**Kick-off: battery-electric tracked carrier**

Glaziers, steel fitters and landscapers still carry beams, panes and trees through finished buildings by hand. Loaders are too wide, and their exhaust and tyre marks are unwelcome. We want a radio-controlled tracked carrier for them, at 150 a year.

**Use**
- Payload 3,000 kg, on our existing attachments.
- Passes a doorway 900 mm clear and sills of 30 mm. At most 2,000 mm long, for lift cars.
- At most 600 kg empty, for a light trailer.
- 48 V, 4.4 kW drive. Laden: 3.5 km/h on the level, ramps of 8 degrees, holding there without power, and turning on the spot on hard floors.
- One hour at full power; recharged within 4 hours from 230 V, 16 A.
- Works in rain and mud, and is hosed down. Electrics to IP67. Leaves no marks on floors.
- Emergency stop on the machine and by radio, which no single fault may defeat.
- A fitter changes a track on site with hand tools, without opening the electrics.

**Attachments (fixed; per side, heights from the floor)**
- Rear: a socket over a 25 mm pin that points forward, 124 mm from the centre line, 407 mm up, kept on by a 6 mm linch pin.
- Front: a fork over a 25 mm crosswise pin, 1,023 mm ahead of the rear socket's seat, 330 mm up.
- An M8 locking screw, crosswise, 40 mm ahead of the fork's pin and 332 mm up.
- Apart from these hooks, everything above 500 mm belongs to the attachment.
- Skip and lift need oil at 140 bar from two 3/8 inch flat-face couplers (ISO 16028) at the rear.

**Cost**
- Works cost at most 18,000 euros a machine, and at most 15,000 euros for all tooling together.

Processes and suppliers are open.

The designer's answer:

**What 3 tonnes ask of the tracks**

I plan on 505 kg empty, so the laden machine weighs 3,505 × 9.81 = 34.4 kN, or 17.2 kN a side. For rolling I allow 8 % of the weight, still to be measured.

| Case | Working | Torque per sprocket, or load |
|---|---|---|
| Level | 34.4 × 0.08 / 2 × 0.139 m | 190 N m |
| 8 degree ramp | (4.8 + 2.7) / 2 × 0.139 | 520 N m |
| Turn on the spot, scrub alone, friction 0.7 | 0.7 × 34.4 × 0.644 / 4 / 0.595 × 0.139 | 900 N m |
| Crossing a kerb | the whole side on one roller | 17.2 kN on that roller |

The 0.139 m is the sprocket's pitch radius: 12 links of 72.7 mm make one turn.

**Fitting through 900 mm**

Two 200 mm tracks at 595 mm centres make 795 mm, which leaves 52 mm a side in the doorway. The hull between them is 376 mm wide. The roller screws' heads end 2.5 mm inside the track's outer edge.

The hull's nose narrows to 312 mm. The front attachment pins are 28 mm long, and on a full-width nose they would reach 216 mm from the middle, into the tracks, which begin at 197.5 mm.

**Choices weighed**

| Choice | Loser, sized at the brief's limits | Winner |
|---|---|---|
| Energy | Lead: 5.2 kWh at 35 Wh/kg, with 60 % usable in one hour, is 248 kg; the machine passes 600 kg | Two lithium modules, 48 kg |
| Transmission | Pump and hydraulic track motors, about 0.65 efficient: 4.1 kW at 3.5 km/h | Electric with planetary reducers, 0.9: 3.0 kW |
| Motors | One motor with steering clutches can't drive the tracks opposite ways | One motor a side |
| Ground contact | All wheels level: 1.24 m on the floor, 1,730 N m to turn | Rollers 6 mm lower: 0.64 m, 900 N m |
| Structure | Cast hull parts and pressed covers would use up the tooling money | Cut, folded and welded plate |

**Two motors back to back**

Each drive has 182 mm from the hull's wall to its middle. A frameless motor in our own housing, with brake and encoder behind it, ends 9 mm short of the middle. Its largest diameter is 170 mm, so it passes the 172 mm bore in the hull from outside, already bolted to its reducer.

| Link in the drive | Gives | Needed |
|---|---|---|
| Motor, rated | 10.5 × 64 × 0.9 = 605 N m | 520 on the ramp |
| Motor, peak | 28 × 64 × 0.9 = 1,610; I count on 1,550 | 900 + 190 to turn, scrub and rolling |
| Reducer | 2,200 N m peak | 1,550 to drive; 12.0 kN × 0.139 m = 1,670 when braking at the track's grip |
| Eight M10 on 180 mm | 2.2 kN each at 1,550 N m, held by friction | – |
| Brake | 32 × 64 = 2,050 N m | 330 to hold on the ramp |

At 77 rpm the machine does 4 km/h with the motor at 4,900 rpm, under its limit of 5,000. The reducers are bought: 300 a year don't pay for gear cutting. A ring welded to each hull side is faced, bored and drilled afterwards, so weld distortion doesn't reach the drive.

**Keeping the track on**

In reverse at peak torque the belt pulls 1,550 / 0.139 = 11.2 kN on both runs at the idler, 22.3 kN in all. The recoil spring is caged at 318 N/mm × 71 mm = 22.6 kN, so the idler just stays put at 1,550 N m. Braking on the way forward pulls the same way, up to the track's grip: 2 × 0.7 × 17.2 = 24.1 kN. The idler then gives about 5 mm; whether the track stays on the teeth has to be tested laden, and if it doesn't, the spring needs more preload. When something jams, it gives 20 mm and the spring reaches 29 kN. That is 82 MPa in the M24 rod (353 mm²).

A nut on the rod draws the idler back 40 mm to free the track. It is worked through a hatch with two screws.

Each roller runs on two 6208 bearings, on a 40 mm axle. On a straight kerb each bearing takes 8.6 kN, but a stone under one edge of the track can put up to 18 kN on one. That would dent a 6206, with its static rating of about 11 kN. The 6208 is rated about 18 kN; that leaves no margin for jolts. So the rollers and axles must be redrawn for a stronger bearing, such as the 6308 at about 24 kN, and then proved laden, over stones. The axle screws bear on the closed tops of their slots, so friction doesn't carry the machine.

**Hanging the load**

On uneven ground two diagonal pins may carry everything, 14.7 kN each if it lies midway. The fork sits outside the 6 mm latch plate, so its load lies about 12 mm out. A front pin with a 20 mm spigot would see 14,700 × 12 / 785 = 225 MPa, in S355, which is too little margin for a load that jolts. So the pin keeps its full 25 mm through the cheek, for 14,700 × 12 / 1,534 = 115 MPa, and a 3 mm collar stops it there. Round the pin an 8 mm cheek would bend at 3 × 14,700 × 16 / (π × 12.5 × 8²) = 281 MPa. The cheeks are 12 mm, for 3 × 14,700 × 18 / (π × 12.5 × 12²) = 140 MPa. The rear pins pass through two plates.

**Pieces, materials, processes**

| Family | Material | Process, and what it asks |
|---|---|---|
| Hull sides, decks, bulkheads | S355, 5 and 6 mm | Laser, brake, weld; flat or simply folded |
| Belly | S235, 6 mm | One folded strip from tail to nose |
| Covers | DC01, 2 mm | Laser, brake; welded ribs press the gaskets |
| Track frames | S355, 6 mm | Folded channel with a welded inner wall |
| Rollers, axles | C45 | Turned |
| Idler | Ductile iron | Sand-cast with draft; a solid blank would weigh 33 kg, and one pattern is cheap |
| Sprocket | Wear steel 450 HB, 20 mm | Plasma-cut, then bored and drilled |
| Motor housing, end shield | Aluminium 6061-T6 | Turned, seats in one set-up |
| Motor shaft | 42CrMo4 | Turned, seal track hardened and ground |
| Electrics tray | Aluminium 5052, 8 mm | Laser |
| Upper track slides | HDPE | Sawn |

Bought: tracks, reducers, motor parts, brakes, bearings, batteries, controllers, charger, hydraulic pack, radio and panel units.

**Power, heat and the stop**

Two 60 Ah modules hang in the middle bay, which has a third place. Full power draws 4,400 / 0.85 / 48 = 108 A, if motors and controllers are 0.85 efficient, through 25 mm² cable, isolator, 150 A fuse and contactor. Power cables keep mostly to the right wall and signals to the left. Two hoses run low along the sides to the rear couplers.

The stop has two wired channels, each through its own contact of the button and its own relay of the receiver. One drops the contactor, pump relay and valve. The other removes the controllers' torque, and the brakes apply. With the valve on the first alone, oil would still flow if that failed. So the valve's feed also passes a relay on the vehicle board, which the second channel holds closed: the valve drops out with either, and if the relay sticks, the first still cuts the feed.

The hull is sealed. The tray and its ledges lead the controllers' heat into the side plates, and thermistors cut back the motors if they run hot. Long laden climbs will end in thermal cut-back, short of the hour: a fan inside must spread the heat through openings in the bulkheads, since the rear bay's plates alone can't shed it. Its flow, its place and the size of the openings have still to be worked out. Over the whole hull, some 2 m² at 10 W/m²K, the lost 4,400 / 0.85 − 4,400 = 780 W would warm the plates by 39 K; whether the batteries bear that has to be tried. On a ramp, a hot motor that gave out would let the machine slew or roll back. So once cut-back has begun, the vehicle board stops both tracks and sets both brakes as soon as the torque that either motor is still allowed falls to 1.1 times what it is giving: on the 8 degree ramp, at 1.1 × 520 = 572 N m.

**Order of assembly and service**

1. Weld and machine the hull, weld the track frames, and coat both.
2. Push in the drives, and screw them from inside.
3. Hang the frames on dowels, screw them on, then fit and tension the tracks.
4. Fit panel units, hydraulics, charger and tray; batteries last, then the covers.

The sprocket comes off without opening the reducer. For towing, a cap on the hub turns over and uncouples the motor and its brake, so on a slope the machine must be chocked first.

**Check against the brief**

| Target | Verdict |
|---|---|
| 3,000 kg on the attachments | To be tested, laden and over stones: the front pins see 115 MPa and their cheeks 140, but the roller bearings have no margin, with 18 kN on a rating of about 18, and must first give way to stronger ones |
| 900 mm doorway, 2,000 mm long | Met: 795 and about 1,748 mm |
| 30 mm sills | Met: 43 mm under the belly |
| 600 kg | Met: 505 kg planned; it may come out some 30 kg heavier, so the first machine is weighed |
| 48 V, 4.4 kW | Met: 2 × 2.2 kW |
| 3.5 km/h laden | 4 km/h by gearing; to be tested |
| 8 degrees, and holding | Holding met by calculation: brake 2,050 against 330 N m. Climbing to be tested: 605 N m rated against 520, and against the 572 at which a hot machine brakes itself, with the rolling resistance still to be measured |
| Turn on the spot | To be tested on hard floors |
| One hour | Not met as drawn: 120 Ah / 108 A = 1.1 h from full to empty, less what brakes, lamps and fan draw, which is close; and heat in the closed hull cuts the power back sooner; to be tested with the fan |
| Recharge in 4 hours | 120 Ah / 40 A = 3 h plus the final taper; to be tested |
| IP67 electrics | To be tested for our own motor housings, the vehicle board's box with our own lid, and the antenna; the other units are rated IP67. The hull keeps out jets, not immersion |
| No floor marks | Non-marking rubber; to be tested |
| Stop | Two channels, and either alone stops the tracks and the oil; faults to be tested |
| Track change | To be tested |
| Attachment fit, 500 mm | Met: front pins 1,198 − 175 = 1,023 mm ahead of the rear seat and 330 mm up, rear pins 407 mm up; highest point 443 mm |
| 140 bar | Met: 160 bar pack |
| Cost | Not costed; served by plate without dies, one casting pattern and bought reducers. Works cost against 18,000 euros, and tooling against 15,000, have to be worked out from suppliers' prices before release |

**Weak spots I accept**

- On soft ground the whole track bears, and a laden turn on the spot may need more than the peak torque. The driver must then steer in an arc.
- The inner roller screws can be reached only with the track off.
- Welded frames stray, so each roller is shimmed by hand.

The model that follows still lacks the fan, its openings and the stronger roller bearings. They must be in before its release.

design.py (build123d, millimetres) builds the pieces and their assembly, and ends with product, the parts list, where each made piece names the folder of its shop programs. Its other words: bodies: what moves as one, the first standing still; joins: how the copies of a body hold; joints: a tree, each at 0 in the pose drawn; stops: copies that meet at the end of a range; couples: gears, screws, belts and cables; rolls: how it runs on the floor; springs: their two ends; cables: drawn only; order: each copy with the way it comes from, and how far; show: about six seconds of the product at work; along: threaded on before the wire is fixed; carries: the load of its use; yearly: how many are made in a year; spec: the ratings, loads, sizes and flows of such a product; drives: what moves each axis; tools: tool points with their payload. Part 1 of 3:

FILE: design.py
"""Battery-electric tracked carrier, 3 t. x runs forward from the sprocket axis, y to the left, z up from the floor."""

from functools import cache
from math import acos, asin, atan2, cos, degrees, hypot, pi, radians, sin, tan

from build123d import *


# ---- Main sizes
SIDES = RIGHT, LEFT = -1, 1
WIDTH, TRACK_W, WHEELBASE, CLEARANCE, AXLE_Z = 795, 200, 1236.5, 43, 175
GAUGE = (WIDTH - TRACK_W) / 2
PRESS, BALL_FIT = 0.03, 0.012  # interference of pins and roller bearings, and of ball bearings (k5, N7)

# ---- Track; radii count from the wheel centres
TREAD_R, CARCASS_R, GROOVE_R, PATH_R, RIB_R = 169, 155, 149, 133, 109
SINK = 1  # of the rollers into the rubber, under load
BLOCKS, BLOCK_TOP, BLOCK_FOOT, BLOCK_SLANT, BLOCK_STARTS = 35, 33, 46, 13, (2, 32)
TEETH, LINKS, RAIL_R, TOOTH_R = 12, 46, 120, 140
LINK_PITCH = 2 * WHEELBASE / (LINKS - TEETH)  # 72.7, which closes the loop on the wheel centres

# ---- Hull
HULL_Y, SIDE_T, PLATE_T, PLATE_BEND = 188, 6, 6, 6
INNER_Y, FLOOR_Z = HULL_Y - SIDE_T, CLEARANCE + PLATE_T
DECK_Z, TOWER_Z = 355, 427
TAIL_X, PANEL_X, TOWER_X, SEAM_X, SHOULDER_X, NOSE_X = -262, -191, 175, 851, 1131, 1410
HOOD_CREASE, HOOD_FALL, LID_CREASE, LID_FALL = 1236, 10.5, -50, 7
CHEEK_Y, CHEEK_T, SHOULDER_Y, SHOULDER_RUN = 156, 12, 194, 24
CHIN_X, CHIN_ANGLE = 1322, 56
HEEL_X, PANEL_Z = -108, 162
BULKHEADS_X, BULKHEAD_T = (135, 846, 1126), 5
NOSE_Z = DECK_Z - (NOSE_X - HOOD_CREASE) * tan(radians(HOOD_FALL))
TAIL_Z = TOWER_Z - (LID_CREASE - PANEL_X) * tan(radians(LID_FALL))
PIN_D, PIN_PLATE_T, REAR_PIN_Y, REAR_PIN_Z, REAR_PIN_TIP, FRONT_PIN = 25, 8, 124, 407, 209, (1198, 330)
LINCH_BACK = 17
STRAP_X, STRAP_Y, STRAP_Z, STRAP_T, STRAP_BEND, STRAP_FOOT, STRAP_BEVEL = 43, 243, 402, 8, 57, 123, 4
LATCH_NUT, LATCH_T, SQUARE_NUT = (1238, 332), 6, (14, 6.5)
NOSE_TAB = 302, 12  # height and width of the tabs that set the belly's front in the cheeks
GUARD_W, GUARD_T, GUARD_TILT, GUARD_RISE, GUARD_RELIEF = 170, 3, 6, 15, 6
LAMP_W, LAMP_H, LAMP_DEPTH, LAMP_DROP, LAMP_SCREW_Y = 146, 33, 24, 17, 55
NOSE_PLATE_T, NOSE_GAP, SOCKET = 3, 6.5, (-60, 220)
NOSE_SCREWS = [(y, z) for y in (-120, 120) for z in (192, 226)]

# ---- Covers
COVER_T, COVER_BEND, GASKET_T, GASKET_SEAT, DECK_BEND = 2, 2, 3, 2, PLATE_BEND + PLATE_T
LIMITER_D, SEALING_T = 12, 2  # spacer washers in the gaskets, sealing washers under screws that pierce the hull
RIB_T, RIB_H, HOOD_RIB_H, CROSS_RIB_L, HOOD_CROSS_L, RIB_INSET = 3, 15, 25, 300, 240, 8
STIFFENER_T, STIFFENER_H, STIFFENER_L = 5, 20, 320
MIDDLE_SCREWS = [(x, y) for x in (205, 838) for y in (-155, 155)]
HOOD_SCREWS, HOOD_NOSE_SCREWS = [(853, -94), (853, 94)], [(115, -124), (115, 124)]
LID_SCREWS, LID_TAIL_SCREWS = [(149, -139), (149, 139)], [(88, -138), (88, 138)]
MIDDLE_BAY, FRONT_BAY, REAR_BAY = (222, 822, 168), (872, 92, 132), (128, 73, 158)  # deck openings: start, end, half width

# ---- Track frame; y counts from the track's middle
CHANNEL_Y, CHANNEL_T, CHANNEL_BEND, CHANNEL_Z, CHANNEL_X = 74.5, 6, 8, 264, (190, 1274)
BAY_Y, END_T = CHANNEL_Y - CHANNEL_T, 10
SKIRT_Z, LOBE_Z, LIP_Z, IDLER_SLOT_X = 61, 51, 216, 1091
ROLLERS_X, ROLLER_Z = (292, 471, 757, 936), 94
HATCH_X, HATCH_L, HATCH_Z, HATCH_Y, HATCH_SCREW_X, HATCH_SCREW_Z, LUG_T = 690, 170, 180, 37, 70, 214, 8
FENDERS_X, FENDER_L, FENDER_Z = (371, 1102), 166, 248
PLUG_WELDS = [(938 + 79 * k, 227) for k in range(5)]
PADS_X, PAD_W, PAD_H, PAD_Z, PAD_SCREWS_Z = (212, 815, 1090), 35, 200, 150, (70, 225)
DOWELS_X, DOWEL_D, DOWEL_PLAY = PADS_X[::2], 20, 0.5
WALL_WINDOWS = [(255, 545, 125, 198), (605, 775, 125, 198), (855, 1050, 155, 202)]  # let mud out of the inner wall
PAD_T = GAUGE - CHANNEL_Y - HULL_Y
SLIDES_X, SLIDE_L, SLIDE_W, SLIDE_T, SLIDE_SCREW_X, SLIDE_SINK_D, SLIDE_HEAD_D = (440, 935), 300, 70, 20, 110, 20, 13.44
RAIL_X, RAIL_T, RAIL_H, GUIDE_Z, GUIDE_PLAY = (820, 1258), 10, 15, (143, 220), 1  # the fork runs between these heights

# ---- Rollers, idler and tensioner
BALL_BEARING, IDLER_BEARING = (40, 80, 18), (30, 72, 19)  # 6208 and 6306
AXLE_D, AXLE_THREAD, ROLLER_Y, WAIST_D, WAIST_Y, IDLER_Y, RIM_Y, SPOKES, SPOKE_RIB = 30, 32, 57, 62, 36, 46.5, 14, 6, 9
SHIM_T, SHIELD_D = 1, 64  # shims take up what the welded frame strays, 0 to 2 a side
ROLLER_D, COLLAR_L = 2 * (ROLLER_Z - TREAD_R + PATH_R + SINK), BAY_Y - ROLLER_Y - SHIM_T
BALL_SEAT, IDLER_SEAT = BALL_BEARING[1] - BALL_FIT, IDLER_BEARING[1] - BALL_FIT
TAKE_UP, WEAR, RECOIL = 40, 20, 20  # the idler's way back to fit a track, forward as the track stretches, and back against the spring
ROD_D, ROD_PITCH, ROD_L, ROD_Z, ROD_FLATS, LONG_NUT, FULL_NUT, THIN_NUT = 24, 3, 580, 197, 36, 72, 21.5, 12  # M24
NUT_D, NUT_THREAD, NUT_NECK, NECK_L, THRUST_T, NECK_GROOVE = 45, 36, 32, 23, 2.5, (30.3, 1.6)  # the tension nut; its groove to DIN 471
# 318 N/mm: 22.6 kN as caged, over twice the track's pull at peak torque, and 29 kN on the stop.
SPRING_D, SPRING_WIRE, SPRING_COILS, SPRING_L, SPRING_PRELOAD = 105, 21, 10.5, 310, 71
WALL_T, SEAT_T, YOKE_X, YOKE_T, YOKE_TAB, FORK_T, FORK_NOSE, FORK_STEP = 15, 15, 1042, 15, 30, 10, 34, 101
CAGE_TUBE, CAGE_WASHER_T, GUIDE_D, GUIDE_SPIGOT = (25, 32), 10, SPRING_D - 2 * SPRING_WIRE - 2, 44
SPRING_X, FORK_Y = YOKE_X - SPRING_L, IDLER_Y + COLLAR_L
NUT_X = SPRING_X - SEAT_T - THIN_NUT - TAKE_UP - THIN_NUT - LONG_NUT
WALL_X, CAGE_NUT_X = NUT_X - THRUST_T - WALL_T, YOKE_X + YOKE_T + CAGE_WASHER_T
NECK_CLIP = WALL_X - NUT_X - 0.5 - NECK_GROOVE[1]

# ---- Track drive; z of its pieces counts outward from the hull's middle
HUB_D, HUB_FACE, HUB_SEAM, CROWN_D, PLUG_R, PLUG_ANGLE = 148, 372, 367, 108, 59, 20
SPROCKET_T, SPROCKET_PCD, BOLTS, FLANGE_D, MUD_HOLE_D, MUD_HOLE_PCD = 20, 180, 8, 200, 18, 206
DRIVE_PLATE_T, DRIVE_PLATE_D, PILOT_D, DRIVE_PCD, MOTOR_PILOT_D, MOTOR_PCD = 12, 240, 172, 196, 140, 157
SEAT, SEAT_SEAL_D, RATIO = HULL_Y + DRIVE_PLATE_T, 214, 64
HUB_BEARING, HUB_BEARINGS, HUB_BACK, HUB_FLANGE, SPINDLE_END, INPUT_AT = (100, 140, 25), (227, 256), 214, 272, 295, 219  # inside the bought reducer
MOTOR_D, MOTOR_FLANGE_D, MOTOR_BACK, MOTOR_FLANGE, SHIELD_AT, SHIELD_END, SHAFT_END = 146, 170, 61, 172, 181, 216, 250
PILOT_RING, PILOT_GROOVE, PILOT_GROOVE_AT = (136, 2), (137, 2.65), HULL_Y + 2.4  # the O-ring on the motor's pilot, and its groove's diameter, width and place
SEAL_TRACK = 208, 218  # where the motor shaft is hard for the seal's lip
STATOR_D, STACK, SHRINK, DOG_D, DOG_L = 130, (111, 173), 0.09, 5.5, 2
GLAND_AT, GLAND_D, GLAND_FACE, GLAND_SPOT, GLAND_DEPTH = 88, 32, 69.5, 42, 12.5
FRONT_BEARING, BACK_BEARING, BRAKE_D, BRAKE_L, BRAKE_PCD, ENCODER_L, ENCODER_PCD = 192, 65, 150, 36, 132, 16, 64
BRAKE_HUB, CLIP_GROOVE = (35, 59), (19, 1.3)  # the groove's diameter and width to DIN 471
ROTOR_KEY, BRAKE_KEY, INPUT_KEY = (8, 7, 40, 142, 30), (6, 6, 18, 47, 20), (6, 6, 22, 235, 20)  # DIN 6885: width, height, length, place, shaft

# ---- Batteries, electrics and hydraulics, all
BATTERIES_X, BATTERY, BATTERY_TOP, BATTERY_RAIL_Z, POLE_Y, POLE = (322, 522, 722), (190, 280, 250), 315, 296, 95, (44, 30, 26)
BATTERY_HOLES = [(x, side * y) for x, y in ((-70, 158), (70, 151)) for side in SIDES]  # a module that is turned round meets none of the rails' holes
GAPS_X, CLAMP_Y = [x + 100 for x in BATTERIES_X[:2]], 152
TRAY_Z, TRAY_T, TRAY_X, TRAY_Y, LEDGE_T, TRAY_LEDGE_T = 292, 8, (-118, 124), 155, 8, 15
TRAY_TOP, POWER_Z = TRAY_Z + TRAY_T, 330
TRAY_SCREWS = [(x, y) for x in (-110, 2) for y in (-146, 146)]
CONTROLLERS, CONTROLLER_HOLES = [(69, -80), (69, 80)], [(x, y) for x in (-44, 44) for y in (-66, 66)]
BRANCH_FUSES, CONTACTOR, MAIN_FUSE, FUSE_BOX, CONVERTER, UNIT_HOLES = (-60, -141), (-62, -97), (-75, -35), (-62, 0), (-70, 60), [(-36, 0), (36, 0)]
BOARD_AT, BOARD_SIZE, BOARD_T, BOARD_LIFT = (-60, 84), (96, 76), 1.6, 8
BOARD_HOLES = [(x, y) for x in (-43, 43) for y in (-33, 33)]
CASE, CASE_WALL, CASE_HOLES, CASE_LID_T, CASE_SEAL_T, CASE_SEAL_SEAT = (104, 84, 20), 3, [(-58.5, 0), (58.5, 0)], 3, 2, 1.6
HEADER_PITCH, HEADER_DRILL = 4, 1.7
HEADER_PINS = [((k - (count - 1) / 2) * HEADER_PITCH, row * HEADER_PITCH) for row, count in ((-1, 12), (0, 11), (1, 12)) for k in range(count)]
CASE_EARS = [(x, y) for x in (-52, 52) for y in (-42, 42)]
HEADER_Y, HEADER_FLANGE, HEADER_SHROUD, PLUG_TOP, PLUG_LATCH = 20, (77, 32), (62, 22), 52, (10, 0.5, 33)
RECEIVER, RECEIVER_HOLES = (0, 202), [(y, z) for y in (-72, 72) for z in (-35, 35)]
CHARGER, CHARGER_LEDGE_T, CHARGER_HOLES = (1000, 257), 12, [(x, y) for x in (-70, 70) for y in (-119, 119)]
PACK_X, PACK_Z, PACK_HOLES, FOOT_L, FOOT_H = 1040, 145, [(x, y) for x in (-50, 50) for y in (-80, 80)], 130, 20
STOP, KEY, ANTENNA, COUPLERS = (-20, 347), (25, 347), (150, 372), [(-140, 197), (140, 197)]
ISOLATOR, METER, INLET, EARTH, VENT = (-100, POWER_Z), (95, 322), (-146, 266), (-70, 266), (-150, 382)
GROMMET_D, HOSE_Z, PANEL_SEAT = 40, 90, 0.8
REAR_GROMMETS = [(-152, 325), (0, 325), (152, 325), (-148, INLET[1]), (-148, HOSE_Z), (148, HOSE_Z)]
MIDDLE_GROMMETS = [(POLE_Y, 321), *[(side * y, z) for y, z in ((148, INLET[1]), (148, HOSE_Z)) for side in SIDES]]

# Top faces of the two sloping decks; u runs downhill from the crease.
HOOD_SLOPE = Plane(Pos(HOOD_CREASE, 0, DECK_Z) * Rot(0, HOOD_FALL, 0))
LID_SLOPE = Plane(Pos(LID_CREASE, 0, TOWER_Z) * Rot(0, 0, 180) * Rot(0, LID_FALL, 0))


# ---------------------------------------------------------------- Sketches that many pieces use

def outline(corners):
    """A polygon; a third number rounds that corner, a negative one chamfers it."""
    area = sum(a[0] * b[1] - b[0] * a[1] for a, b in zip(corners, [*corners[1:], corners[0]]))
    with BuildSketch() as sketch:
        Polygon(*[c[:2] for c in (corners if area > 0 else corners[::-1])], align=None)
        for u, v, *size in corners:
            if size:
                corner = sketch.vertices().sort_by_distance((u, v, 0))[0]
                fillet(corner, size[0]) if size[0] > 0 else chamfer(corner, -size[0])
    return sketch.sketch


def both_sides(half):
    """The corners of an outline that is symmetric about its first axis."""
    return [*half, *[(u, -v, *size) for u, v, *size in half[::-1]]]


def across(half):
    """The corners of an outline that is symmetric about its second axis."""
    return [*half, *[(-u, v, *size) for u, v, *size in half[::-1]]]


def lathe_section(corners):
    """Half of a round piece about z: diameter, z and perhaps a chamfer (a negative one is a radius)."""
    return Plane.XZ * outline([(d / 2, z, *[-s for s in size]) for d, z, *size in corners])


def bent_strip(path, t, radius):
    """The section of a folded sheet; its thickness lies to the left of the path."""
    points = [Vector(p) for p in path]
    ways = [(b - a).normalized() for a, b in zip(points, points[1:])]
    near, far = [], []
    for p, before, after in zip(points, [ways[0], *ways], [*ways, ways[-1]]):
        q = p + (before + after).rotate(Axis.Z, 90) * (t / (1 + before.dot(after)))
        turn = before.cross(after).Z
        sizes = ([], []) if abs(turn) < 1e-6 else ([radius + t], [radius]) if turn > 0 else ([radius], [radius + t])
        near.append((p.X, p.Y, *sizes[0]))
        far.append((q.X, q.Y, *sizes[1]))
    return outline(near + far[::-1])


def creased(flat, sloping, slope, lift, t, radius, spans, flat_holes=(), sloping_holes=(), hole_d=0):
    """Adds a sheet that lies lift above a deck and follows it over the crease. Both outlines end at the crease, where the bend covers spans."""
    fall = acos(slope.z_dir.Z)
    ahead = Vector(slope.x_dir.X, 0, 0).normalized()
    back = (radius - lift) * tan(fall / 2)
    level = Plane.XY.offset(slope.origin.Z + lift)
    crease = Plane(slope.origin + Vector(0, 0, lift) - ahead * back, x_dir=ahead, z_dir=(0, 0, 1))
    for plane, shape, holes, cut in ((level, flat, flat_holes, Plane(crease.origin, z_dir=-ahead)), (slope.offset(lift), sloping, sloping_holes, Plane(slope.origin + slope.x_dir * back, z_dir=slope.x_dir))):
        with BuildPart(mode=Mode.PRIVATE) as leg:
            with BuildSketch(plane):
                add(shape)
                with Locations(*holes):
                    Circle(hole_d / 2, mode=Mode.SUBTRACT)
            extrude(amount=t)
            split(bisect_by=cut)
        add(leg.part)
    for y0, y1 in spans:
        edge = Face(Wire.make_polygon([crease.origin + Vector(0, y, z) for y, z in ((y0, 0), (y1, 0), (y1, t), (y0, t))]))
        revolve(edge, Axis(crease.origin - Vector(0, 0, radius), crease.y_dir), degrees(fall))


def bolt_circle(pcd, count=BOLTS, start=180 / BOLTS):
    return [(pcd / 2 * cos(radians(start + 360 * k / count)), pcd / 2 * sin(radians(start + 360 * k / count))) for k in range(count)]


def drill(plane, places, d, depth, core=None):
    """Holes from a plane against its normal; a tapped blind hole goes on at its core size and ends in the drill's point."""
    section = [(0, 0), (d, 0), (d, -depth), (0, -depth)]
    if core:
        end = depth + round(3 * (d - core)) + (0 if d > core else 1)
        section[3:] = [*([(core, -depth)] if d > core else []), (core, -end), (0, -end - core / 2 / tan(radians(59)))]
    hole = Solid.revolve(lathe_section(section).face(), 360, Axis.Z)
    add([plane.location * Pos(*p) * hole for p in places], mode=Mode.SUBTRACT)


# ---------------------------------------------------------------- Hull: one weldment of cut and folded plate

def make_hull_side():
    under, tower = DECK_Z - PLATE_T, TOWER_Z - PLATE_T
    step = TOWER_X - PIN_PLATE_T
    with BuildPart() as side:
        with BuildSketch(Plane.XZ):
            add(outline([(HEEL_X, CLEARANCE), (SHOULDER_X, CLEARANCE), (SHOULDER_X, under), (step, under), (step, tower), (LID_CREASE + 1, tower),
                         (PANEL_X - 4, tower - (LID_CREASE + 5 - PANEL_X) * tan(radians(LID_FALL))), (PANEL_X - 4, 384), (PANEL_X, 369, 10),
                         (TAIL_X, 274, 12), (TAIL_X, CLEARANCE + HEEL_X - TAIL_X, 12)]))
            with Locations((0, AXLE_Z)):
                Circle(PILOT_D / 2 + 1, mode=Mode.SUBTRACT)
                with Locations(*bolt_circle(DRIVE_PCD)):
                    Circle(13.5 / 2, mode=Mode.SUBTRACT)
            with Locations(*[(x, z) for x in PADS_X for z in PAD_SCREWS_Z]):
                Circle(17.5 / 2, mode=Mode.SUBTRACT)
            with Locations(*[(x, PAD_Z) for x in DOWELS_X]):
                Circle(DOWEL_D / 2 + 0.15, mode=Mode.SUBTRACT)
        extrude(amount=SIDE_T / 2, both=True)
    return side.part


def make_belly():
    chin_z = CLEARANCE + (NOSE_X - CHIN_X) * tan(radians(CHIN_ANGLE))
    path = [(PANEL_X, PANEL_Z), (PANEL_X, CLEARANCE + HEEL_X - PANEL_X), (HEEL_X, CLEARANCE), (CHIN_X, CLEARANCE), (NOSE_X, chin_z), (NOSE_X, NOSE_Z - PLATE_T / cos(radians(HOOD_FALL)) + 0.13)]
    with BuildPart() as belly:
        extrude(Plane.XZ * bent_strip(path, PLATE_T, PLATE_BEND), amount=INNER_Y, both=True)
        with Locations(*[(SHOULDER_X + 200, side * (CHEEK_Y - CHEEK_T + 50), 200) for side in SIDES]):
            Box(400, 100, 400, mode=Mode.SUBTRACT)
        with Locations((NOSE_X - PLATE_T / 2, 0, NOSE_TAB[0])):
            Box(PLATE_T, 2 * CHEEK_Y - 2, NOSE_TAB[1] - 0.4)
        front = Plane.YZ.offset(NOSE_X)
        drill(front, NOSE_SCREWS, 9, PLATE_T)
        drill(front, [SOCKET], 22.5, PLATE_T)
        drill(front, [(y, NOSE_Z - LAMP_DROP) for y in (-LAMP_SCREW_Y, LAMP_SCREW_Y)], 5.5, PLATE_T)
        drill(front, [(0, NOSE_Z - LAMP_DROP)], 12, PLATE_T)
    return belly.part


def make_rear_panel():
    with BuildPart() as panel:
        with BuildSketch(Plane.YZ):
            add(outline(across([(INNER_Y, PANEL_Z), (INNER_Y, TAIL_Z - PLATE_T - 0.1)])))
            for places, d in (([STOP, KEY, ANTENNA, *COUPLERS], 22.5), ([ISOLATOR, METER, INLET], 52.5), ([(0, TAIL_Z - LAMP_DROP), VENT], 12),
                              ([(y, TAIL_Z - LAMP_DROP) for y in (-LAMP_SCREW_Y, LAMP_SCREW_Y)], 5.5)):
                with Locations(*places):
                    Circle(d / 2, mode=Mode.SUBTRACT)
        extrude(amount=PLATE_T)
    return panel.part


def make_rear_bulkhead():
    with BuildPart() as wall:
        with BuildSketch(Plane.YZ):
            add(outline(across([(INNER_Y, FLOOR_Z, -6), (INNER_Y, TOWER_Z - PLATE_T)])))
            for places, d in ((REAR_GROMMETS, GROMMET_D), ([(side * REAR_PIN_Y, REAR_PIN_Z) for side in SIDES], 16.4), ([(RECEIVER[0] + y, RECEIVER[1] + z) for y, z in RECEIVER_HOLES], 5)):
                with Locations(*places):
                    Circle(d / 2, mode=Mode.SUBTRACT)
        extrude(amount=BULKHEAD_T)
    return wall.part


def make_middle_bulkhead():
    with BuildPart() as wall:
        with BuildSketch(Plane.YZ):
            add(outline(across([(INNER_Y, FLOOR_Z, -6), (INNER_Y, DECK_Z - PLATE_T)])))
            with Locations(*MIDDLE_GROMMETS):
                Circle(GROMMET_D / 2, mode=Mode.SUBTRACT)
            with Locations(*[(y, DECK_Z - PLATE_T) for _, y in HOOD_SCREWS]):
                RectangleRounded(14, 8, 2, mode=Mode.SUBTRACT)  # room for the hood screws' tips
        extrude(amount=BULKHEAD_T)
    return wall.part


def make_front_bulkhead():
    top, notch = DECK_Z - PLATE_T, FRONT_BAY[2]
    with BuildPart() as wall:
        extrude(Plane.YZ * outline(across([(INNER_Y, FLOOR_Z), (INNER_Y, top), (notch, top), (notch, 170, 30), (50, 82, 30)])), amount=BULKHEAD_T)
    return wall.part


def make_cheek():
    under = DECK_Z - PLATE_T
    with BuildPart() as cheek:
        with BuildSketch(Plane.XZ):
            add(outline([(SHOULDER_X, CLEARANCE), (CHIN_X + 5, CLEARANCE), (1394, 140, 20), (1470, 183, 14), (1491, 256, 22), (1431, 280, 30), (1415, 294, 20),
                         (NOSE_X + 2, under - (NOSE_X + 3 - HOOD_CREASE) * tan(radians(HOOD_FALL))), (HOOD_CREASE - 1, under), (SHOULDER_X, under)]))
            add(outline([(1440, 184, 9), (1459, 192, 9), (1475, 248, 14), (1440, 264, 10)]), mode=Mode.SUBTRACT)  # lashing eye
            with Locations(FRONT_PIN):
                Circle(PIN_D / 2 + 0.2, mode=Mode.SUBTRACT)
            with Locations((NOSE_X - PLATE_T - 0.2, NOSE_TAB[0])):
                Rectangle(20, NOSE_TAB[1], align=(Align.MIN, Align.CENTER), mode=Mode.SUBTRACT)
        extrude(amount=CHEEK_T / 2, both=True)
    return cheek.part


def deck_opening(x0, x1, half, radius=15):
    return outline(both_sides([(x0, half, radius), (x1, half, radius)]))


def make_main_deck():
    start, step, run = BULKHEADS_X[0] + BULKHEAD_T, TOWER_X - PIN_PLATE_T, (NOSE_X - HOOD_CREASE) / cos(radians(HOOD_FALL))
    x0, u1, half = FRONT_BAY
    with BuildSketch() as flat:
        add(outline(both_sides([(start, INNER_Y), (step, INNER_Y), (step, HULL_Y), (SEAM_X + 2, HULL_Y), (SEAM_X + 2, SHOULDER_Y), (SHOULDER_X + 3, SHOULDER_Y, 8),
                                (SHOULDER_X + 3 + SHOULDER_RUN, CHEEK_Y), (HOOD_CREASE, CHEEK_Y)])))
        add(deck_opening(*MIDDLE_BAY, 6), mode=Mode.SUBTRACT)
        add(deck_opening(x0, HOOD_CREASE + 50, half), mode=Mode.SUBTRACT)
    with BuildSketch() as sloping:
        add(outline(both_sides([(0, CHEEK_Y), (run, CHEEK_Y)])))
        add(deck_opening(-50, u1, half), mode=Mode.SUBTRACT)
    with BuildPart() as deck:
        creased(flat.sketch, sloping.sketch, HOOD_SLOPE, -PLATE_T, PLATE_T, PLATE_BEND, [(-CHEEK_Y, -half), (half, CHEEK_Y)], MIDDLE_SCREWS + HOOD_SCREWS, HOOD_NOSE_SCREWS, 6)
    return deck.part


def make_rear_deck():
    run = (LID_CREASE - PANEL_X) / cos(radians(LID_FALL))
    x1, u1, half = REAR_BAY
    with BuildSketch() as flat:
        add(outline(both_sides([(LID_CREASE, HULL_Y), (TOWER_X - PIN_PLATE_T, HULL_Y)])))
        add(deck_opening(LID_CREASE - 50, x1, half, 8), mode=Mode.SUBTRACT)
    with BuildSketch() as sloping:
        add(outline(both_sides([(0, HULL_Y), (run, HULL_Y)])))
        add(deck_opening(-50, u1, half, 8), mode=Mode.SUBTRACT)
    with BuildPart() as deck:
        creased(flat.sketch, sloping.sketch, LID_SLOPE, -PLATE_T, PLATE_T, PLATE_BEND, [(-HULL_Y, -half), (half, HULL_Y)], LID_SCREWS, LID_TAIL_SCREWS, 6)
    return deck.part


def make_pin_plate():
    with BuildPart() as plate:
        with BuildSketch(Plane.YZ):
            add(outline(across([(HULL_Y, DECK_Z), (HULL_Y, TOWER_Z)])))
            with Locations(*[(side * HULL_Y, 375) for side in SIDES]):
                SlotOverall(76, 6, mode=Mode.SUBTRACT)
            with Locations(*[(side * REAR_PIN_Y, REAR_PIN_Z) for side in SIDES]):
                Circle(PIN_D / 2 + 0.2, mode=Mode.SUBTRACT)
            with Locations(*[(side * 169, REAR_PIN_Z) for side in SIDES]):
                Circle(4.5, mode=Mode.SUBTRACT)
        extrude(amount=PIN_PLATE_T)
    return plate.part


def make_rear_pin():
    reach = REAR_PIN_TIP - BULKHEADS_X[0] - BULKHEAD_T
    with BuildPart() as pin:
        revolve(lathe_section([(0, -BULKHEAD_T - 3), (16, -BULKHEAD_T - 3, 1), (16, 0), (PIN_D, 0, 0.5), (PIN_D, reach - 10), (16, reach), (0, reach)]), Axis.Z)
        drill(Plane.YZ.offset(PIN_D / 2), [(0, reach - LINCH_BACK)], 6.5, PIN_D)  # for the attachment's linch pin
    return pin.part


def make_front_pin():  # full size through the cheek; its collar stays within the latch plate's thickness, clear of the fork
    with BuildPart() as pin:
        revolve(lathe_section([(0, -CHEEK_T - 3), (PIN_D, -CHEEK_T - 3, 1), (PIN_D, 0), (30, 0), (30, 3, 0.5), (PIN_D, 3), (PIN_D, 18), (14, 28), (0, 28)]), Axis.Z)
    return pin.part


def make_latch_plate():
    """An attachment slides back on to the rear pins, where its linch pins hold it, with its forks over the front pins. Its M8 locking screws go into the nuts that these plates carry."""
    with BuildPart() as plate:
        with BuildSketch(Plane.XZ):
            add(outline([(-23, -30, 5), (47, -30, 5), (47, 12, 3), (-23, 20, 14)]))
            Rectangle(SQUARE_NUT[0] + 0.4, SQUARE_NUT[0] + 0.4, mode=Mode.SUBTRACT)
        extrude(amount=LATCH_T / 2, both=True)
    return plate.part


def make_shoulder_bar():
    t = SHOULDER_Y - HULL_Y
    with BuildPart() as bar:
        extrude(bent_strip([(SEAM_X + 2, 0), (SHOULDER_X + 4, 0), (SHOULDER_X + 4 + 20, CHEEK_Y - HULL_Y + 0.3)], t, 8), amount=18, both=True)
    return bar.part


def folded_strap():
    rise = STRAP_Y - STRAP_T - HULL_Y
    end = STRAP_FOOT + STRAP_BEVEL * (STRAP_FOOT - STRAP_BEND) / rise
    with BuildPart() as strap:
        extrude(bent_strip([(-end, -STRAP_BEVEL), (-STRAP_BEND, rise), (STRAP_BEND, rise), (end, -STRAP_BEVEL)], STRAP_T, 10), amount=23, both=True)
        face = Plane.XZ.offset(-rise)
        with BuildSketch(face):
            add(outline(across([(34, 23), (14, 41, 14)])))
        extrude(amount=-STRAP_T)
        with BuildSketch(face):
            with Locations((0, 9)):
                SlotOverall(38, 24, rotation=90)
            with Locations((-35, -2), (35, -2)):
                Circle(4)
        extrude(amount=-STRAP_T, mode=Mode.SUBTRACT)
    return strap.part


def make_eye_strap():
    """Its ends are bevelled, so that they lie flat on the hull for welding."""
    with BuildPart() as strap:
        add(folded_strap())
        split(bisect_by=Plane.XZ, keep=Keep.BOTTOM)
    return strap.part


def make_lamp_guard():
    """Its top is level here; the deck's edge lies GUARD_RISE under the origin."""
    half, lean, fall = GUARD_W / 2, tan(radians(GUARD_TILT)), tan(radians(HOOD_FALL - GUARD_TILT))
    with BuildPart() as guard:
        extrude(Plane.YZ * bent_strip([(half, -62), (half, 0), (-half, 0), (-half, -62)], GUARD_T, 3), amount=40, both=True)
        with BuildSketch(Plane.XZ):
            add(outline([(-39, 1), (-39, -GUARD_RISE + 39 * fall), (0, -GUARD_RISE), (46 * lean, -GUARD_RISE - 46), (21, -GUARD_RISE - 44, 4), (27, -8), (27, 1)]))
        extrude(amount=half, both=True, mode=Mode.INTERSECT)
        with Locations(*[(-39, side * half, 0) for side in SIDES]):
            Box(2 * GUARD_RELIEF, 4 * GUARD_T, 4 * GUARD_T, mode=Mode.SUBTRACT)  # bend reliefs
    return guard.part


def make_drive_plate():  # faced, bored and drilled in the welded hull, in line with the other side
    with BuildPart() as plate:
        revolve(lathe_section([(PILOT_D, 0), (DRIVE_PLATE_D, 0), (DRIVE_PLATE_D, DRIVE_PLATE_T), (PILOT_D, DRIVE_PLATE_T, 1)]), Axis.Z)
        drill(Plane.XY.offset(DRIVE_PLATE_T), bolt_circle(DRIVE_PCD), 13.5, DRIVE_PLATE_T)
    return plate.part


def make_frame_dowel():  # carries the track frame while it is screwed, and takes its shear
    with BuildPart() as dowel:
        revolve(lathe_section([(0, -3), (25, -3, 0.5), (25, 0), (DOWEL_D, 0), (DOWEL_D, SIDE_T + 22), (DOWEL_D - 4, SIDE_T + 28), (0, SIDE_T + 28)]), Axis.Z)
    return dowel.part


def ledge(x0, x1, inner, holes, d, t=LEDGE_T, openings=(), opening_d=0):
    """A shelf welded along the hull's side; y counts from that side, negative inward."""
    with BuildPart() as shelf:
        with BuildSketch():
            add(outline([(x0, 0), (x1, 0), (x1, inner - INNER_Y, 6), (x0, inner - INNER_Y, 6)]))
            with Locations(*[(x, y - INNER_Y) for x, y in holes if y > 0]):
                Circle(d / 2, mode=Mode.SUBTRACT)
            for x, y in openings:
                with Locations((x, y - INNER_Y)):
                    Circle(opening_d / 2, mode=Mode.SUBTRACT)
        extrude(amount=t / 2, both=True)
    return shelf.part


def make_battery_rail():
    return ledge(MIDDLE_BAY[0], MIDDLE_BAY[1], BATTERY[1] / 2 + 3, [(x + dx, y) for x in BATTERIES_X for dx, y in BATTERY_HOLES], 8, LEDGE_T, [(x, CLAMP_Y) for x in GAPS_X], 5.5)


def make_tray_ledge():  # its top is left bare and spread with heat paste: it leads the controllers' heat into the hull's side
    x0, x1, inner = TRAY_X[0] - 4, TRAY_X[1] - 14, 128
    screw_tips = [(x, abs(y)) for x, y in [*on_tray(CONTROLLERS[1], CONTROLLER_HOLES), *UNIT_SCREWS] if abs(y) > inner and x < x1]
    return ledge(x0, x1, inner, TRAY_SCREWS, 6, TRAY_LEDGE_T, screw_tips, 8)


def make_charger_ledge():  # leads the charger's heat into the hull's side
    return ledge(CHARGER[0] - 110, CHARGER[0] + 110, 102, [(CHARGER[0] + x, y) for x, y in CHARGER_HOLES], 6, CHARGER_LEDGE_T)


def make_pack_foot():
    with BuildPart() as foot:
        Box(FOOT_L, FOOT_H, FOOT_H, align=(Align.CENTER, Align.CENTER, Align.MIN))
        drill(Plane.XY.offset(FOOT_H), [(x, 0) for x, y in PACK_HOLES if y > 0], 8, FOOT_H)
    return foot.part


# ---------------------------------------------------------------- Covers and their gaskets

MIDDLE_EDGE = [(TOWER_X + 15, 186), (SEAM_X, 186), (SEAM_X, 136), (SEAM_X - 12, 120)]
HOOD_EDGE = [(SEAM_X - 10, 119, 3), (SEAM_X + 2, 135, 3), (SEAM_X + 2, 150, 5), (880, 178, 8), (1032, 178, 60), (1128, 146, 60), (HOOD_CREASE, 146)]
HOOD_NOSE_EDGE = [(0, 146), (2, 146), (132, 140, 6), (132, 100, 8), (114, 88, 4)]
LID_EDGE = [(LID_CREASE, 186), (134, 186, 15), (161, 166, 15)]
LID_TAIL_EDGE = [(0, 186), (2, 186), (106, 162, 6), (106, 100, 3), (100, 90)]


def make_middle_cover():
    x0, half, drop = MIDDLE_EDGE[0][0], HULL_Y + 1.5 + COVER_T, 42
    with BuildPart() as cover:
        extrude(Plane.YZ.offset(x0) * bent_strip([(half, -drop), (half, COVER_T), (-half, COVER_T), (-half, -drop)], COVER_T, COVER_BEND), amount=SEAM_X - x0)
        extrude(Plane.XZ * outline([(x0, 5), (x0, -3), (x0 + 26, -drop, 5), (SEAM_X - 28, -drop, 5), (SEAM_X, -3), (SEAM_X, 5)]), amount=half, both=True, mode=Mode.INTERSECT)
        extrude(outline(both_sides([(SEAM_X + 1, MIDDLE_EDGE[2][1]), *MIDDLE_EDGE[2:]])), amount=COVER_T, mode=Mode.SUBTRACT)
        drill(Plane.XY.offset(COVER_T), MIDDLE_SCREWS, 7, COVER_T)
    return cover.part


def make_middle_gasket():
    with BuildPart() as gasket:
        with BuildSketch():
            add(outline(both_sides([(MIDDLE_EDGE[0][0] + 2, 184, 4), (SEAM_X - 2, 184, 4), (SEAM_X - 2, 137), (SEAM_X - 14, 121)])))
            add(deck_opening(MIDDLE_BAY[0] - 2, MIDDLE_BAY[1] + 2, MIDDLE_BAY[2] + 2, 8), mode=Mode.SUBTRACT)
            with Locations(*MIDDLE_SCREWS):
                Circle(LIMITER_D / 2, mode=Mode.SUBTRACT)
        extrude(amount=GASKET_T)
    return gasket.part


def make_front_hood():
    with BuildSketch() as sloping:
        add(outline(both_sides(HOOD_NOSE_EDGE)))
        with Locations(*[(u + 10, y) for u, y in HOOD_NOSE_SCREWS]):
            Rectangle(20, 7, mode=Mode.SUBTRACT)  # open slots: the hood slides under its front screws
    with BuildPart() as hood:
        creased(outline(both_sides(HOOD_EDGE)), sloping.sketch, HOOD_SLOPE, GASKET_SEAT, COVER_T, DECK_BEND + GASKET_SEAT, [(-146, 146)], HOOD_SCREWS, HOOD_NOSE_SCREWS, 7)
    return hood.part


def make_hood_gasket():
    x0, u1, half = FRONT_BAY
    with BuildSketch() as flat:
        add(outline(both_sides([(SEAM_X - 8, 118, 3), (SEAM_X + 4, 134), (SEAM_X + 4, 144, 3), (HOOD_CREASE, 144)])))
        add(deck_opening(x0 - 1, HOOD_CREASE + 50, half + 1), mode=Mode.SUBTRACT)
    with BuildSketch() as sloping:
        add(outline(both_sides([(0, 144), (2, 144), (124, 139, 4), (124, 102), (111, 90)])))
        add(deck_opening(-50, u1 + 1, half + 1, 24), mode=Mode.SUBTRACT)
    with BuildPart() as gasket:
        creased(flat.sketch, sloping.sketch, HOOD_SLOPE, 0, GASKET_T, DECK_BEND, [(-144, -half - 1), (half + 1, 144)], HOOD_SCREWS, HOOD_NOSE_SCREWS, LIMITER_D)
    return gasket.part


def make_rear_lid():
    with BuildPart() as lid:
        creased(outline(both_sides(LID_EDGE)), outline(both_sides(LID_TAIL_EDGE)), LID_SLOPE, GASKET_SEAT, COVER_T, DECK_BEND + GASKET_SEAT, [(-186, 186)], LID_SCREWS, LID_TAIL_SCREWS, 7)
    return lid.part


def make_lid_gasket():
    x1, u1, half = REAR_BAY
    with BuildSketch() as flat:
        add(outline(both_sides([(LID_CREASE, 176), (140, 176, 10), (158, 162, 10)])))
        add(deck_opening(LID_CREASE - 50, x1 + 1, half + 1, 9), mode=Mode.SUBTRACT)
    with BuildSketch() as sloping:
        add(outline(both_sides([(0, 176), (30, 176), (98, 161, 5)])))
        add(deck_opening(-50, u1 + 1, half + 1, 14), mode=Mode.SUBTRACT)
    with BuildPart() as gasket:
        creased(flat.sketch, sloping.sketch, LID_SLOPE, 0, GASKET_T, DECK_BEND, [(-176, -half - 1), (half + 1, 176)], LID_SCREWS, LID_TAIL_SCREWS, LIMITER_D)
    return gasket.part


def creased_rib(flat, sloping, fall, height):
    """A rib on edge under a creased cover; x counts from the crease, z from the deck."""
    angle = radians(fall)
    kink = GASKET_SEAT * tan(angle / 2)
    end = Vector(kink + (sloping - kink) * cos(angle), GASKET_SEAT - (sloping - kink) * sin(angle))
    foot = end - Vector(sin(angle), cos(angle)) * height
    with BuildPart() as rib:
        with BuildSketch(Plane.XZ):
            add(outline([(-flat, GASKET_SEAT), (kink, GASKET_SEAT, DECK_BEND + GASKET_SEAT), (end.X, end.Y), (foot.X, foot.Y, 3),
                         (kink - height * tan(angle / 2), GASKET_SEAT - height, 20), (-flat, GASKET_SEAT - height, 3)]))
        extrude(amount=RIB_T / 2, both=True)
    return rib.part


def make_hood_rib():  # keeps the gasket pressed between the screws
    return creased_rib(HOOD_CREASE - FRONT_BAY[0] - RIB_INSET + RIB_T / 2, FRONT_BAY[1] - RIB_INSET + RIB_T / 2, HOOD_FALL, HOOD_RIB_H)


def make_lid_rib():
    return creased_rib(REAR_BAY[0] - LID_CREASE - RIB_INSET + RIB_T / 2, REAR_BAY[1] - RIB_INSET + RIB_T / 2, LID_FALL, RIB_H)


def cross_rib(length, t=RIB_T, height=RIB_H):
    with BuildPart() as rib:
        with BuildSketch(Plane.YZ):
            add(outline(across([(length / 2, -height, 3), (length / 2, 0)])))
        extrude(amount=t / 2, both=True)
    return rib.part


def make_cover_stiffener():  # bears a step on the middle cover
    return cross_rib(STIFFENER_L, STIFFENER_T, STIFFENER_H)


def make_cross_rib():
    return cross_rib(CROSS_RIB_L)


def make_hood_cross_rib():
    return cross_rib(HOOD_CROSS_L)


def make_nose_plate():
    half, top, crease, foot = 136, 246, 170, 56
    with BuildPart() as plate:
        path = [(NOSE_PLATE_T - (crease - foot) / tan(radians(CHIN_ANGLE)), foot), (NOSE_PLATE_T, crease), (NOSE_PLATE_T, top)]
        extrude(Plane.XZ * bent_strip(path, NOSE_PLATE_T, 3), amount=half, both=True)
        fillet(plate.edges().filter_by(Axis.X).group_by(Axis.Z)[-1], 14)
        with BuildSketch(Plane.YZ):
            with Locations(SOCKET):
                RectangleRounded(84, 36, 4)
        extrude(amount=NOSE_PLATE_T, mode=Mode.SUBTRACT)
    return plate.part


# ---------------------------------------------------------------- Track frames

def frame_wall(top):
    """A track frame from the side, with open slots for the roller screws."""
    x0, x1 = CHANNEL_X
    edge = [(x0, top), (x0, SKIRT_Z)]
    for first, second in (ROLLERS_X[:2], ROLLERS_X[2:]):
        edge += [(first - 74, SKIRT_Z, 20), (first - 36, LOBE_Z, 20), (second + 36, LOBE_Z, 20), (second + 74, SKIRT_Z, 20)]
    with BuildSketch() as wall:
        add(outline([*edge, (x1 - 74, SKIRT_Z, 20), (x1, SKIRT_Z + 74, 20), (x1, top)]))
        with Locations(*[(x, ROLLER_Z - 30.5) for x in ROLLERS_X]):
            SlotCenterToCenter(60, 21, rotation=90, mode=Mode.SUBTRACT)
    return wall.sketch


def make_inner_wall():  # butt-welded under the channel's lip, since the brake can't fold so deep a U
    with BuildPart() as wall:
        with BuildSketch(Plane.XZ):
            add(frame_wall(LIP_Z))
            for x0, x1, z0, z1 in WALL_WINDOWS:
                add(outline([(x0, z0, 20), (x1, z0, 20), (x1, z1, 20), (x0, z1, 20)]), mode=Mode.SUBTRACT)
        extrude(amount=CHANNEL_T / 2, both=True)
    return wall.part


def channel(side):
    """The folded beam of one track; its hatch and fender windows lie in the outer wall."""
    x0, x1 = CHANNEL_X
    outer = Plane.XZ.offset(-side * (CHANNEL_Y - CHANNEL_T / 2))
    left_foot, right_foot = (LOBE_Z, LIP_Z)[::side]
    with BuildPart() as beam:
        extrude(Plane.YZ.offset(x0) * bent_strip([(CHANNEL_Y, left_foot), (CHANNEL_Y, CHANNEL_Z), (-CHANNEL_Y, CHANNEL_Z), (-CHANNEL_Y, right_foot)], CHANNEL_T, CHANNEL_BEND), amount=x1 - x0)
        with BuildSketch(Plane.XZ):
            add(frame_wall(CHANNEL_Z + 1))
            with Locations(*PLUG_WELDS):
                Circle(4.5, mode=Mode.SUBTRACT)
        extrude(amount=CHANNEL_Y, both=True, mode=Mode.INTERSECT)
        with BuildSketch(outer):  # sight slots for the fork
            with Locations((864, 170)):
                SlotOverall(30, 6)
            with Locations((917, 197)):
                SlotOverall(25, 7, rotation=90)
        extrude(amount=CHANNEL_T / 2, both=True, mode=Mode.SUBTRACT)
        window = outline([(HATCH_X + u, z) for u, z in across([(HATCH_L / 2 - 14.5, HATCH_Z - 1), (HATCH_L / 2 + 1, HATCH_Z + 14.5), (HATCH_L / 2 + 1, CHANNEL_Z + 1)])])
        extrude(Plane.XZ.offset(-side * (HATCH_Y - 1)) * window, amount=CHANNEL_Y, dir=(0, side, 0), mode=Mode.SUBTRACT)
        with Locations(*[(x, side * CHANNEL_Y, FENDER_Z + 10) for x in FENDERS_X]):
            Box(FENDER_L + 1, 32, 20, mode=Mode.SUBTRACT)
        with BuildSketch(Plane.XY.offset(CHANNEL_Z)):
            with Locations((x1, 0)):
                SlotOverall(2 * (x1 - IDLER_SLOT_X), 40)  # the idler stands through the top
            with Locations(*[(x + dx, 0) for x in SLIDES_X for dx in (-SLIDE_SCREW_X, SLIDE_SCREW_X)]):
                Circle(3)
        extrude(amount=-CHANNEL_T, mode=Mode.SUBTRACT)
    return beam.part


def make_right_channel():
    return channel(RIGHT)


def make_left_channel():
    return channel(LEFT)


def make_end_plate():
    with BuildPart() as plate:
        extrude(Plane.YZ * outline(across([(32, 78, 8), (44, SKIRT_Z), (CHANNEL_Y + 3, SKIRT_Z, 3), (CHANNEL_Y + 3, CHANNEL_Z + 3, 17)])), amount=-END_T)
    return plate.part


def make_fender():
    half = FENDER_L / 2
    with BuildPart() as fender:
        with BuildSketch(Plane.XZ):
            add(outline(across([(half, 0), (half, 12), (half - 22, 28, 10)])))
            with Locations((-18, 13)):
                SlotOverall(100, 6, mode=Mode.SUBTRACT)
        extrude(amount=CHANNEL_T / 2, both=True)
    return fender.part


def make_hatch():
    with BuildPart() as hatch:
        extrude(Plane.YZ * bent_strip([(CHANNEL_Y, HATCH_Z), (CHANNEL_Y, CHANNEL_Z), (HATCH_Y, CHANNEL_Z)], CHANNEL_T, CHANNEL_BEND), amount=HATCH_L / 2, both=True)
        chamfer(hatch.edges().filter_by(Axis.Y).group_by(Axis.Z)[0], 15)
        drill(Plane.XZ.offset(-BAY_Y), [(-HATCH_SCREW_X, HATCH_SCREW_Z), (HATCH_SCREW_X, HATCH_SCREW_Z)], 9, CHANNEL_T)
    return hatch.part


def make_hatch_lug():
    with BuildPart() as lug:
        with BuildSketch(Plane.XZ):
            add(outline(both_sides([(-12, 15, 5), (31, 15, 3)])))
            Circle(4, mode=Mode.SUBTRACT)
        extrude(amount=LUG_T / 2, both=True)
    return lug.part


def make_frame_pad():
    with BuildPart() as pad:
        Box(PAD_W, PAD_T, PAD_H)
        drill(Plane.XZ.offset(PAD_T / 2), [(0, z - PAD_Z) for z in PAD_SCREWS_Z], 16, PAD_T)
        drill(Plane.XZ.offset(PAD_T / 2), [(0, 0)], DOWEL_D + DOWEL_PLAY, PAD_T)
    return pad.part


def make_guide_rail():
    with BuildPart() as rail:
        Box(RAIL_X[1] - RAIL_X[0], RAIL_T, RAIL_H)
    return rail.part


def make_thrust_wall():  # z counts from the tension screw
    with BuildPart() as wall:
        with BuildSketch(Plane.YZ):
            add(outline(across([(BAY_Y - 0.2, -38, 3), (BAY_Y - 0.2, CHANNEL_Z - CHANNEL_T - ROD_Z, -10)])))
            Circle(NUT_NECK / 2 + 0.3, mode=Mode.SUBTRACT)
        extrude(amount=WALL_T)
    return wall.part


def make_slide_strip():
    lead = SLIDE_T * tan(radians(45))
    with BuildPart() as strip:
        extrude(Plane.XZ * outline(across([(SLIDE_L / 2, 0), (SLIDE_L / 2 - lead, SLIDE_T)])), amount=SLIDE_W / 2, both=True)
        with Locations((-SLIDE_SCREW_X, 0, SLIDE_T), (SLIDE_SCREW_X, 0, SLIDE_T)):
            CounterSinkHole(3.3, SLIDE_SINK_D / 2, counter_sink_angle=90)
    return strip.part


# ---------------------------------------------------------------- Rollers, idlers and tensioners

def make_roller():
    seat, width = BALL_SEAT, BALL_BEARING[2]
    half = [(54, ROLLER_Y - width), (seat, ROLLER_Y - width), (seat, ROLLER_Y, 0.5),
            (92, ROLLER_Y, 0.5), (92, ROLLER_Y - 3), (ROLLER_D, ROLLER_Y - 3, 2), (ROLLER_D, WAIST_Y - 1, 2), (WAIST_D, WAIST_Y - 1)]
    with BuildPart() as roller:
        revolve(lathe_section(both_sides(half)), Axis.Z)
    return roller.part


def make_roller_axle():
    d, shoulder, end = BALL_BEARING[0] + BALL_FIT, ROLLER_Y - BALL_BEARING[2], ROLLER_Y + COLLAR_L - 0.5
    with BuildPart() as axle:
        revolve(lathe_section(both_sides([(0, end), (d, end, 1), (d, shoulder), (47, shoulder, 0.3)])), Axis.Z)
        for way in SIDES:
            drill(Plane((0, 0, way * end), z_dir=(0, 0, way)), [(0, 0)], 20, AXLE_THREAD, 17.5)
    return axle.part


def sleeve(bore, d, length, edge=0.5):
    with BuildPart() as ring:
        revolve(lathe_section([(bore, 0, edge), (d, 0, edge), (d, length, edge), (bore, length, edge)] if edge else [(bore, 0), (d, 0), (d, length), (bore, length)]), Axis.Z)
    return ring.part


def flanged_collar(axle_d):  # its flange keeps grit off the bearing's seal, over a gap that is packed with grease
    bore, neck = axle_d + 0.2, axle_d + 9
    with BuildPart() as collar:
        revolve(lathe_section([(bore, 0, 0.5), (neck, 0), (neck, 0.8), (SHIELD_D, 0.8, 0.3), (SHIELD_D, 3, 0.5), (neck, 3), (neck, COLLAR_L, 1), (bore, COLLAR_L, 0.5)]), Axis.Z)
    return collar.part


def make_axle_collar():
    return flanged_collar(BALL_BEARING[0])


def make_idler_collar():
    return flanged_collar(IDLER_BEARING[0])


def make_idler_spacer():
    return sleeve(AXLE_D + 0.2, 39, 2 * (IDLER_Y - IDLER_BEARING[2]))


def make_idler_axle():
    with BuildPart() as axle:
        revolve(lathe_section(both_sides([(0, FORK_Y + FORK_T - 0.5), (AXLE_D, FORK_Y + FORK_T - 0.5, 1)])), Axis.Z)
    return axle.part


def idler_casting(stock):
    """The spoked wheel with draft from its middle plane, and stock on the faces that are turned."""
    with BuildPart() as ribs:
        section = Plane.YZ.offset(38) * outline(across([(SPOKE_RIB - 1, 0), (SPOKE_RIB - 1, 7), (SPOKE_RIB / 2, 7, 3), (SPOKE_RIB / 2 - 1, 30)]))
        for k in range(SPOKES):
            extrude(Rot(0, 0, (k + 0.5) * 360 / SPOKES) * section, amount=70)
        revolve(lathe_section([(0, 0), (216, 0), (214, 11), (86, 24), (0, 24)]), Axis.Z, mode=Mode.INTERSECT)
    with BuildPart() as wheel:
        revolve(lathe_section([(0, 0), (2 * (RAIL_R + stock) + 1, 0), (2 * (RAIL_R + stock), RIM_Y + stock), (210, RIM_Y + stock), (206, 7, -3), (94, 7, -5), (88, IDLER_Y + stock), (0, IDLER_Y + stock)]), Axis.Z)
        with BuildSketch():
            with PolarLocations(0, SPOKES):
                add(outline(both_sides([(55, 19, 7), (88, 38, 8), (98, 12, 40)])))
        extrude(amount=12, taper=-3, mode=Mode.SUBTRACT)
        add(ribs.part)
        mirror(about=Plane.XY)
    return wheel.part


IDLER_TURNED = both_sides([(62, IDLER_Y - IDLER_BEARING[2]), (IDLER_SEAT, IDLER_Y - IDLER_BEARING[2]), (IDLER_SEAT, IDLER_Y, 0.5), (100, IDLER_Y), (200, RIM_Y), (2 * RAIL_R, RIM_Y, 3)])


def make_idler():
    with BuildPart() as idler:
        add(idler_casting(3))
        revolve(lathe_section(IDLER_TURNED), Axis.Z, mode=Mode.INTERSECT)
    return idler.part


FORK_Z = GUIDE_Z[0] + GUIDE_PLAY, GUIDE_Z[1] - GUIDE_PLAY
EAR_Z = 160, 195  # of the spring seat's ears, which pass over the rollers and under the hatch lugs


def make_fork_plate():
    """x and z count from the idler's axis; the tail lands on the spring seat at the end of the recoil."""
    tail, low, high, step = SPRING_X + RECOIL - WHEELBASE, FORK_Z[0] - AXLE_Z, FORK_Z[1] - AXLE_Z, EAR_Z[1] - AXLE_Z
    with BuildPart() as plate:
        with BuildSketch(Plane.XZ):
            add(outline([(tail, low, -4), (FORK_NOSE, low, -12), (FORK_NOSE, high, -22), (tail + FORK_STEP, high, -4), (tail + FORK_STEP, step, 5), (tail, step)]))
            Circle(AXLE_D / 2 + 0.15, mode=Mode.SUBTRACT)
            with Locations((YOKE_X + YOKE_T / 2 - WHEELBASE, (low + high) / 2)):
                Rectangle(YOKE_T + 0.4, YOKE_TAB + 0.4, mode=Mode.SUBTRACT)
                with Locations((-100, 0)):
                    SlotOverall(150, 40, mode=Mode.SUBTRACT)
                with Locations((85, 0)):
                    SlotOverall(120, 36, mode=Mode.SUBTRACT)
        extrude(amount=FORK_T / 2, both=True)
        drill(Plane.YZ.offset(FORK_NOSE), [(0, 0)], 6, 22)
    return plate.part

def make_yoke_plate():  # z counts from the tension screw
    low, high, tab = FORK_Z[0] - ROD_Z, FORK_Z[1] - ROD_Z, sum(FORK_Z) / 2 - ROD_Z
    with BuildPart() as plate:
        with BuildSketch(Plane.YZ):
            add(outline(across([(FORK_Y, low, -4), (FORK_Y, tab - YOKE_TAB / 2), (FORK_Y + 6, tab - YOKE_TAB / 2), (FORK_Y + 6, tab + YOKE_TAB / 2), (FORK_Y, tab + YOKE_TAB / 2), (FORK_Y, high - 2), (28, -low, 15)])))
            Circle(GUIDE_SPIGOT / 2 + 0.2, mode=Mode.SUBTRACT)
        extrude(amount=YOKE_T)
    return plate.part


def make_spring_guide():  # slides on the cage tube
    bore = CAGE_TUBE[1] + 0.6
    with BuildPart() as guide:
        revolve(lathe_section([(bore, 3 - YOKE_T, 1), (GUIDE_SPIGOT, 3 - YOKE_T, 1), (GUIDE_SPIGOT, 0), (GUIDE_D, 0, 1), (GUIDE_D, 20, 4), (bore, 20, 1)]), Axis.Z)
    return guide.part


def make_spring_seat():
    """Its horns, close under the channel's top, keep the tension screw from turning"""
    ear, horn = [z - ROD_Z for z in EAR_Z], CHANNEL_Z - CHANNEL_T - GUIDE_PLAY - ROD_Z
    with BuildPart() as seat:
        with BuildSketch(Plane.YZ):
            add(outline(across([(22, -52, 8), (32, ear[0], 5), (BAY_Y - 2, ear[0], 3), (BAY_Y - 2, ear[1], 3), (54, ear[1], 3), (54, horn, 3), (32, horn, 3), (24, 52, 5)])))
            Circle(ROD_D / 2 + 0.3, mode=Mode.SUBTRACT)
        extrude(amount=SEAT_T)
    return seat.part


TENSION_NUT = [(ROD_D + 1, -NECK_L), (NUT_NECK, -NECK_L, 1), (NUT_NECK, 0), (NUT_D, 0, 0.5), (NUT_D, LONG_NUT, 4), (ROD_D, LONG_NUT), (ROD_D, LONG_NUT - NUT_THREAD + 0.3), (ROD_D + 1, LONG_NUT - NUT_THREAD)]


def make_tension_nut():
    """Its neck turns in the thrust wall, with a circlip behind it: so it pushes the idler out, and draws it back for a change of track"""
    with BuildPart() as body:
        revolve(lathe_section(TENSION_NUT), Axis.Z)
        add(Pos(0, 0, NECK_CLIP) * sleeve(NECK_GROOVE[0], NUT_NECK + 2, NECK_GROOVE[1], 0), mode=Mode.SUBTRACT)
        with BuildSketch(Plane.XY.offset(LONG_NUT)):
            Circle(NUT_D)
            RegularPolygon(ROD_FLATS / 2, 6, major_radius=False, mode=Mode.SUBTRACT)
        extrude(amount=-NUT_THREAD, mode=Mode.SUBTRACT)
    return body.part


def make_cage_washer():  # one centres the spring on its seat, one holds the yoke against the spring
    return sleeve(ROD_D + 0.6, GUIDE_D, CAGE_WASHER_T, 0)


CAGE_L = SPRING_L + YOKE_T - CAGE_WASHER_T


def make_cage_tube():  # its length sets the spring's preload
    return sleeve(*CAGE_TUBE, CAGE_L, 0)


def make_recoil_spring():  # the room that the coil takes as fitted
    return sleeve(SPRING_D - 2 * SPRING_WIRE, SPRING_D, SPRING_L, 0)


# ---------------------------------------------------------------- Track drive: sprocket and motor on a bought reducer

SPROCKET_BORE, MUD_HOLES = HUB_D + 0.1, bolt_circle(MUD_HOLE_PCD, 4, 45)


def make_sprocket():
    with BuildPart() as sprocket:
        with BuildSketch():
            Circle(RAIL_R)
            with PolarLocations(0, TEETH):
                add(outline(both_sides([(RAIL_R - 4, 14), (TOOTH_R, 6, 4)])))
        extrude(amount=SPROCKET_T / 2, both=True)
        revolve(lathe_section([(0, -SPROCKET_T / 2), (SPROCKET_BORE + 2, -SPROCKET_T / 2), (SPROCKET_BORE, 1 - SPROCKET_T / 2), (SPROCKET_BORE, SPROCKET_T / 2), (0, SPROCKET_T / 2)]), Axis.Z, mode=Mode.SUBTRACT)
        drill(Plane.XY.offset(SPROCKET_T / 2), bolt_circle(SPROCKET_PCD), 11, SPROCKET_T)
        drill(Plane.XY.offset(SPROCKET_T / 2), MUD_HOLES, MUD_HOLE_D, SPROCKET_T)
    return sprocket.part


MOTOR_HOLES, DOG_AT = bolt_circle(MOTOR_PCD, 4, 45), sum(STACK) / 2
MOTOR_HOUSING = [(40, MOTOR_BACK), (MOTOR_D, MOTOR_BACK, 2), (MOTOR_D, MOTOR_FLANGE), (MOTOR_FLANGE_D, MOTOR_FLANGE, 0.5), (MOTOR_FLANGE_D, SHIELD_AT, 0.5), (STATOR_D - SHRINK, SHIELD_AT, 1),
                 (STATOR_D - SHRINK, STACK[0]), (126, STACK[0]), (126, BACK_BEARING + 14), (47, BACK_BEARING + 14, 0.5), (47, BACK_BEARING - 1), (40, BACK_BEARING - 1)]
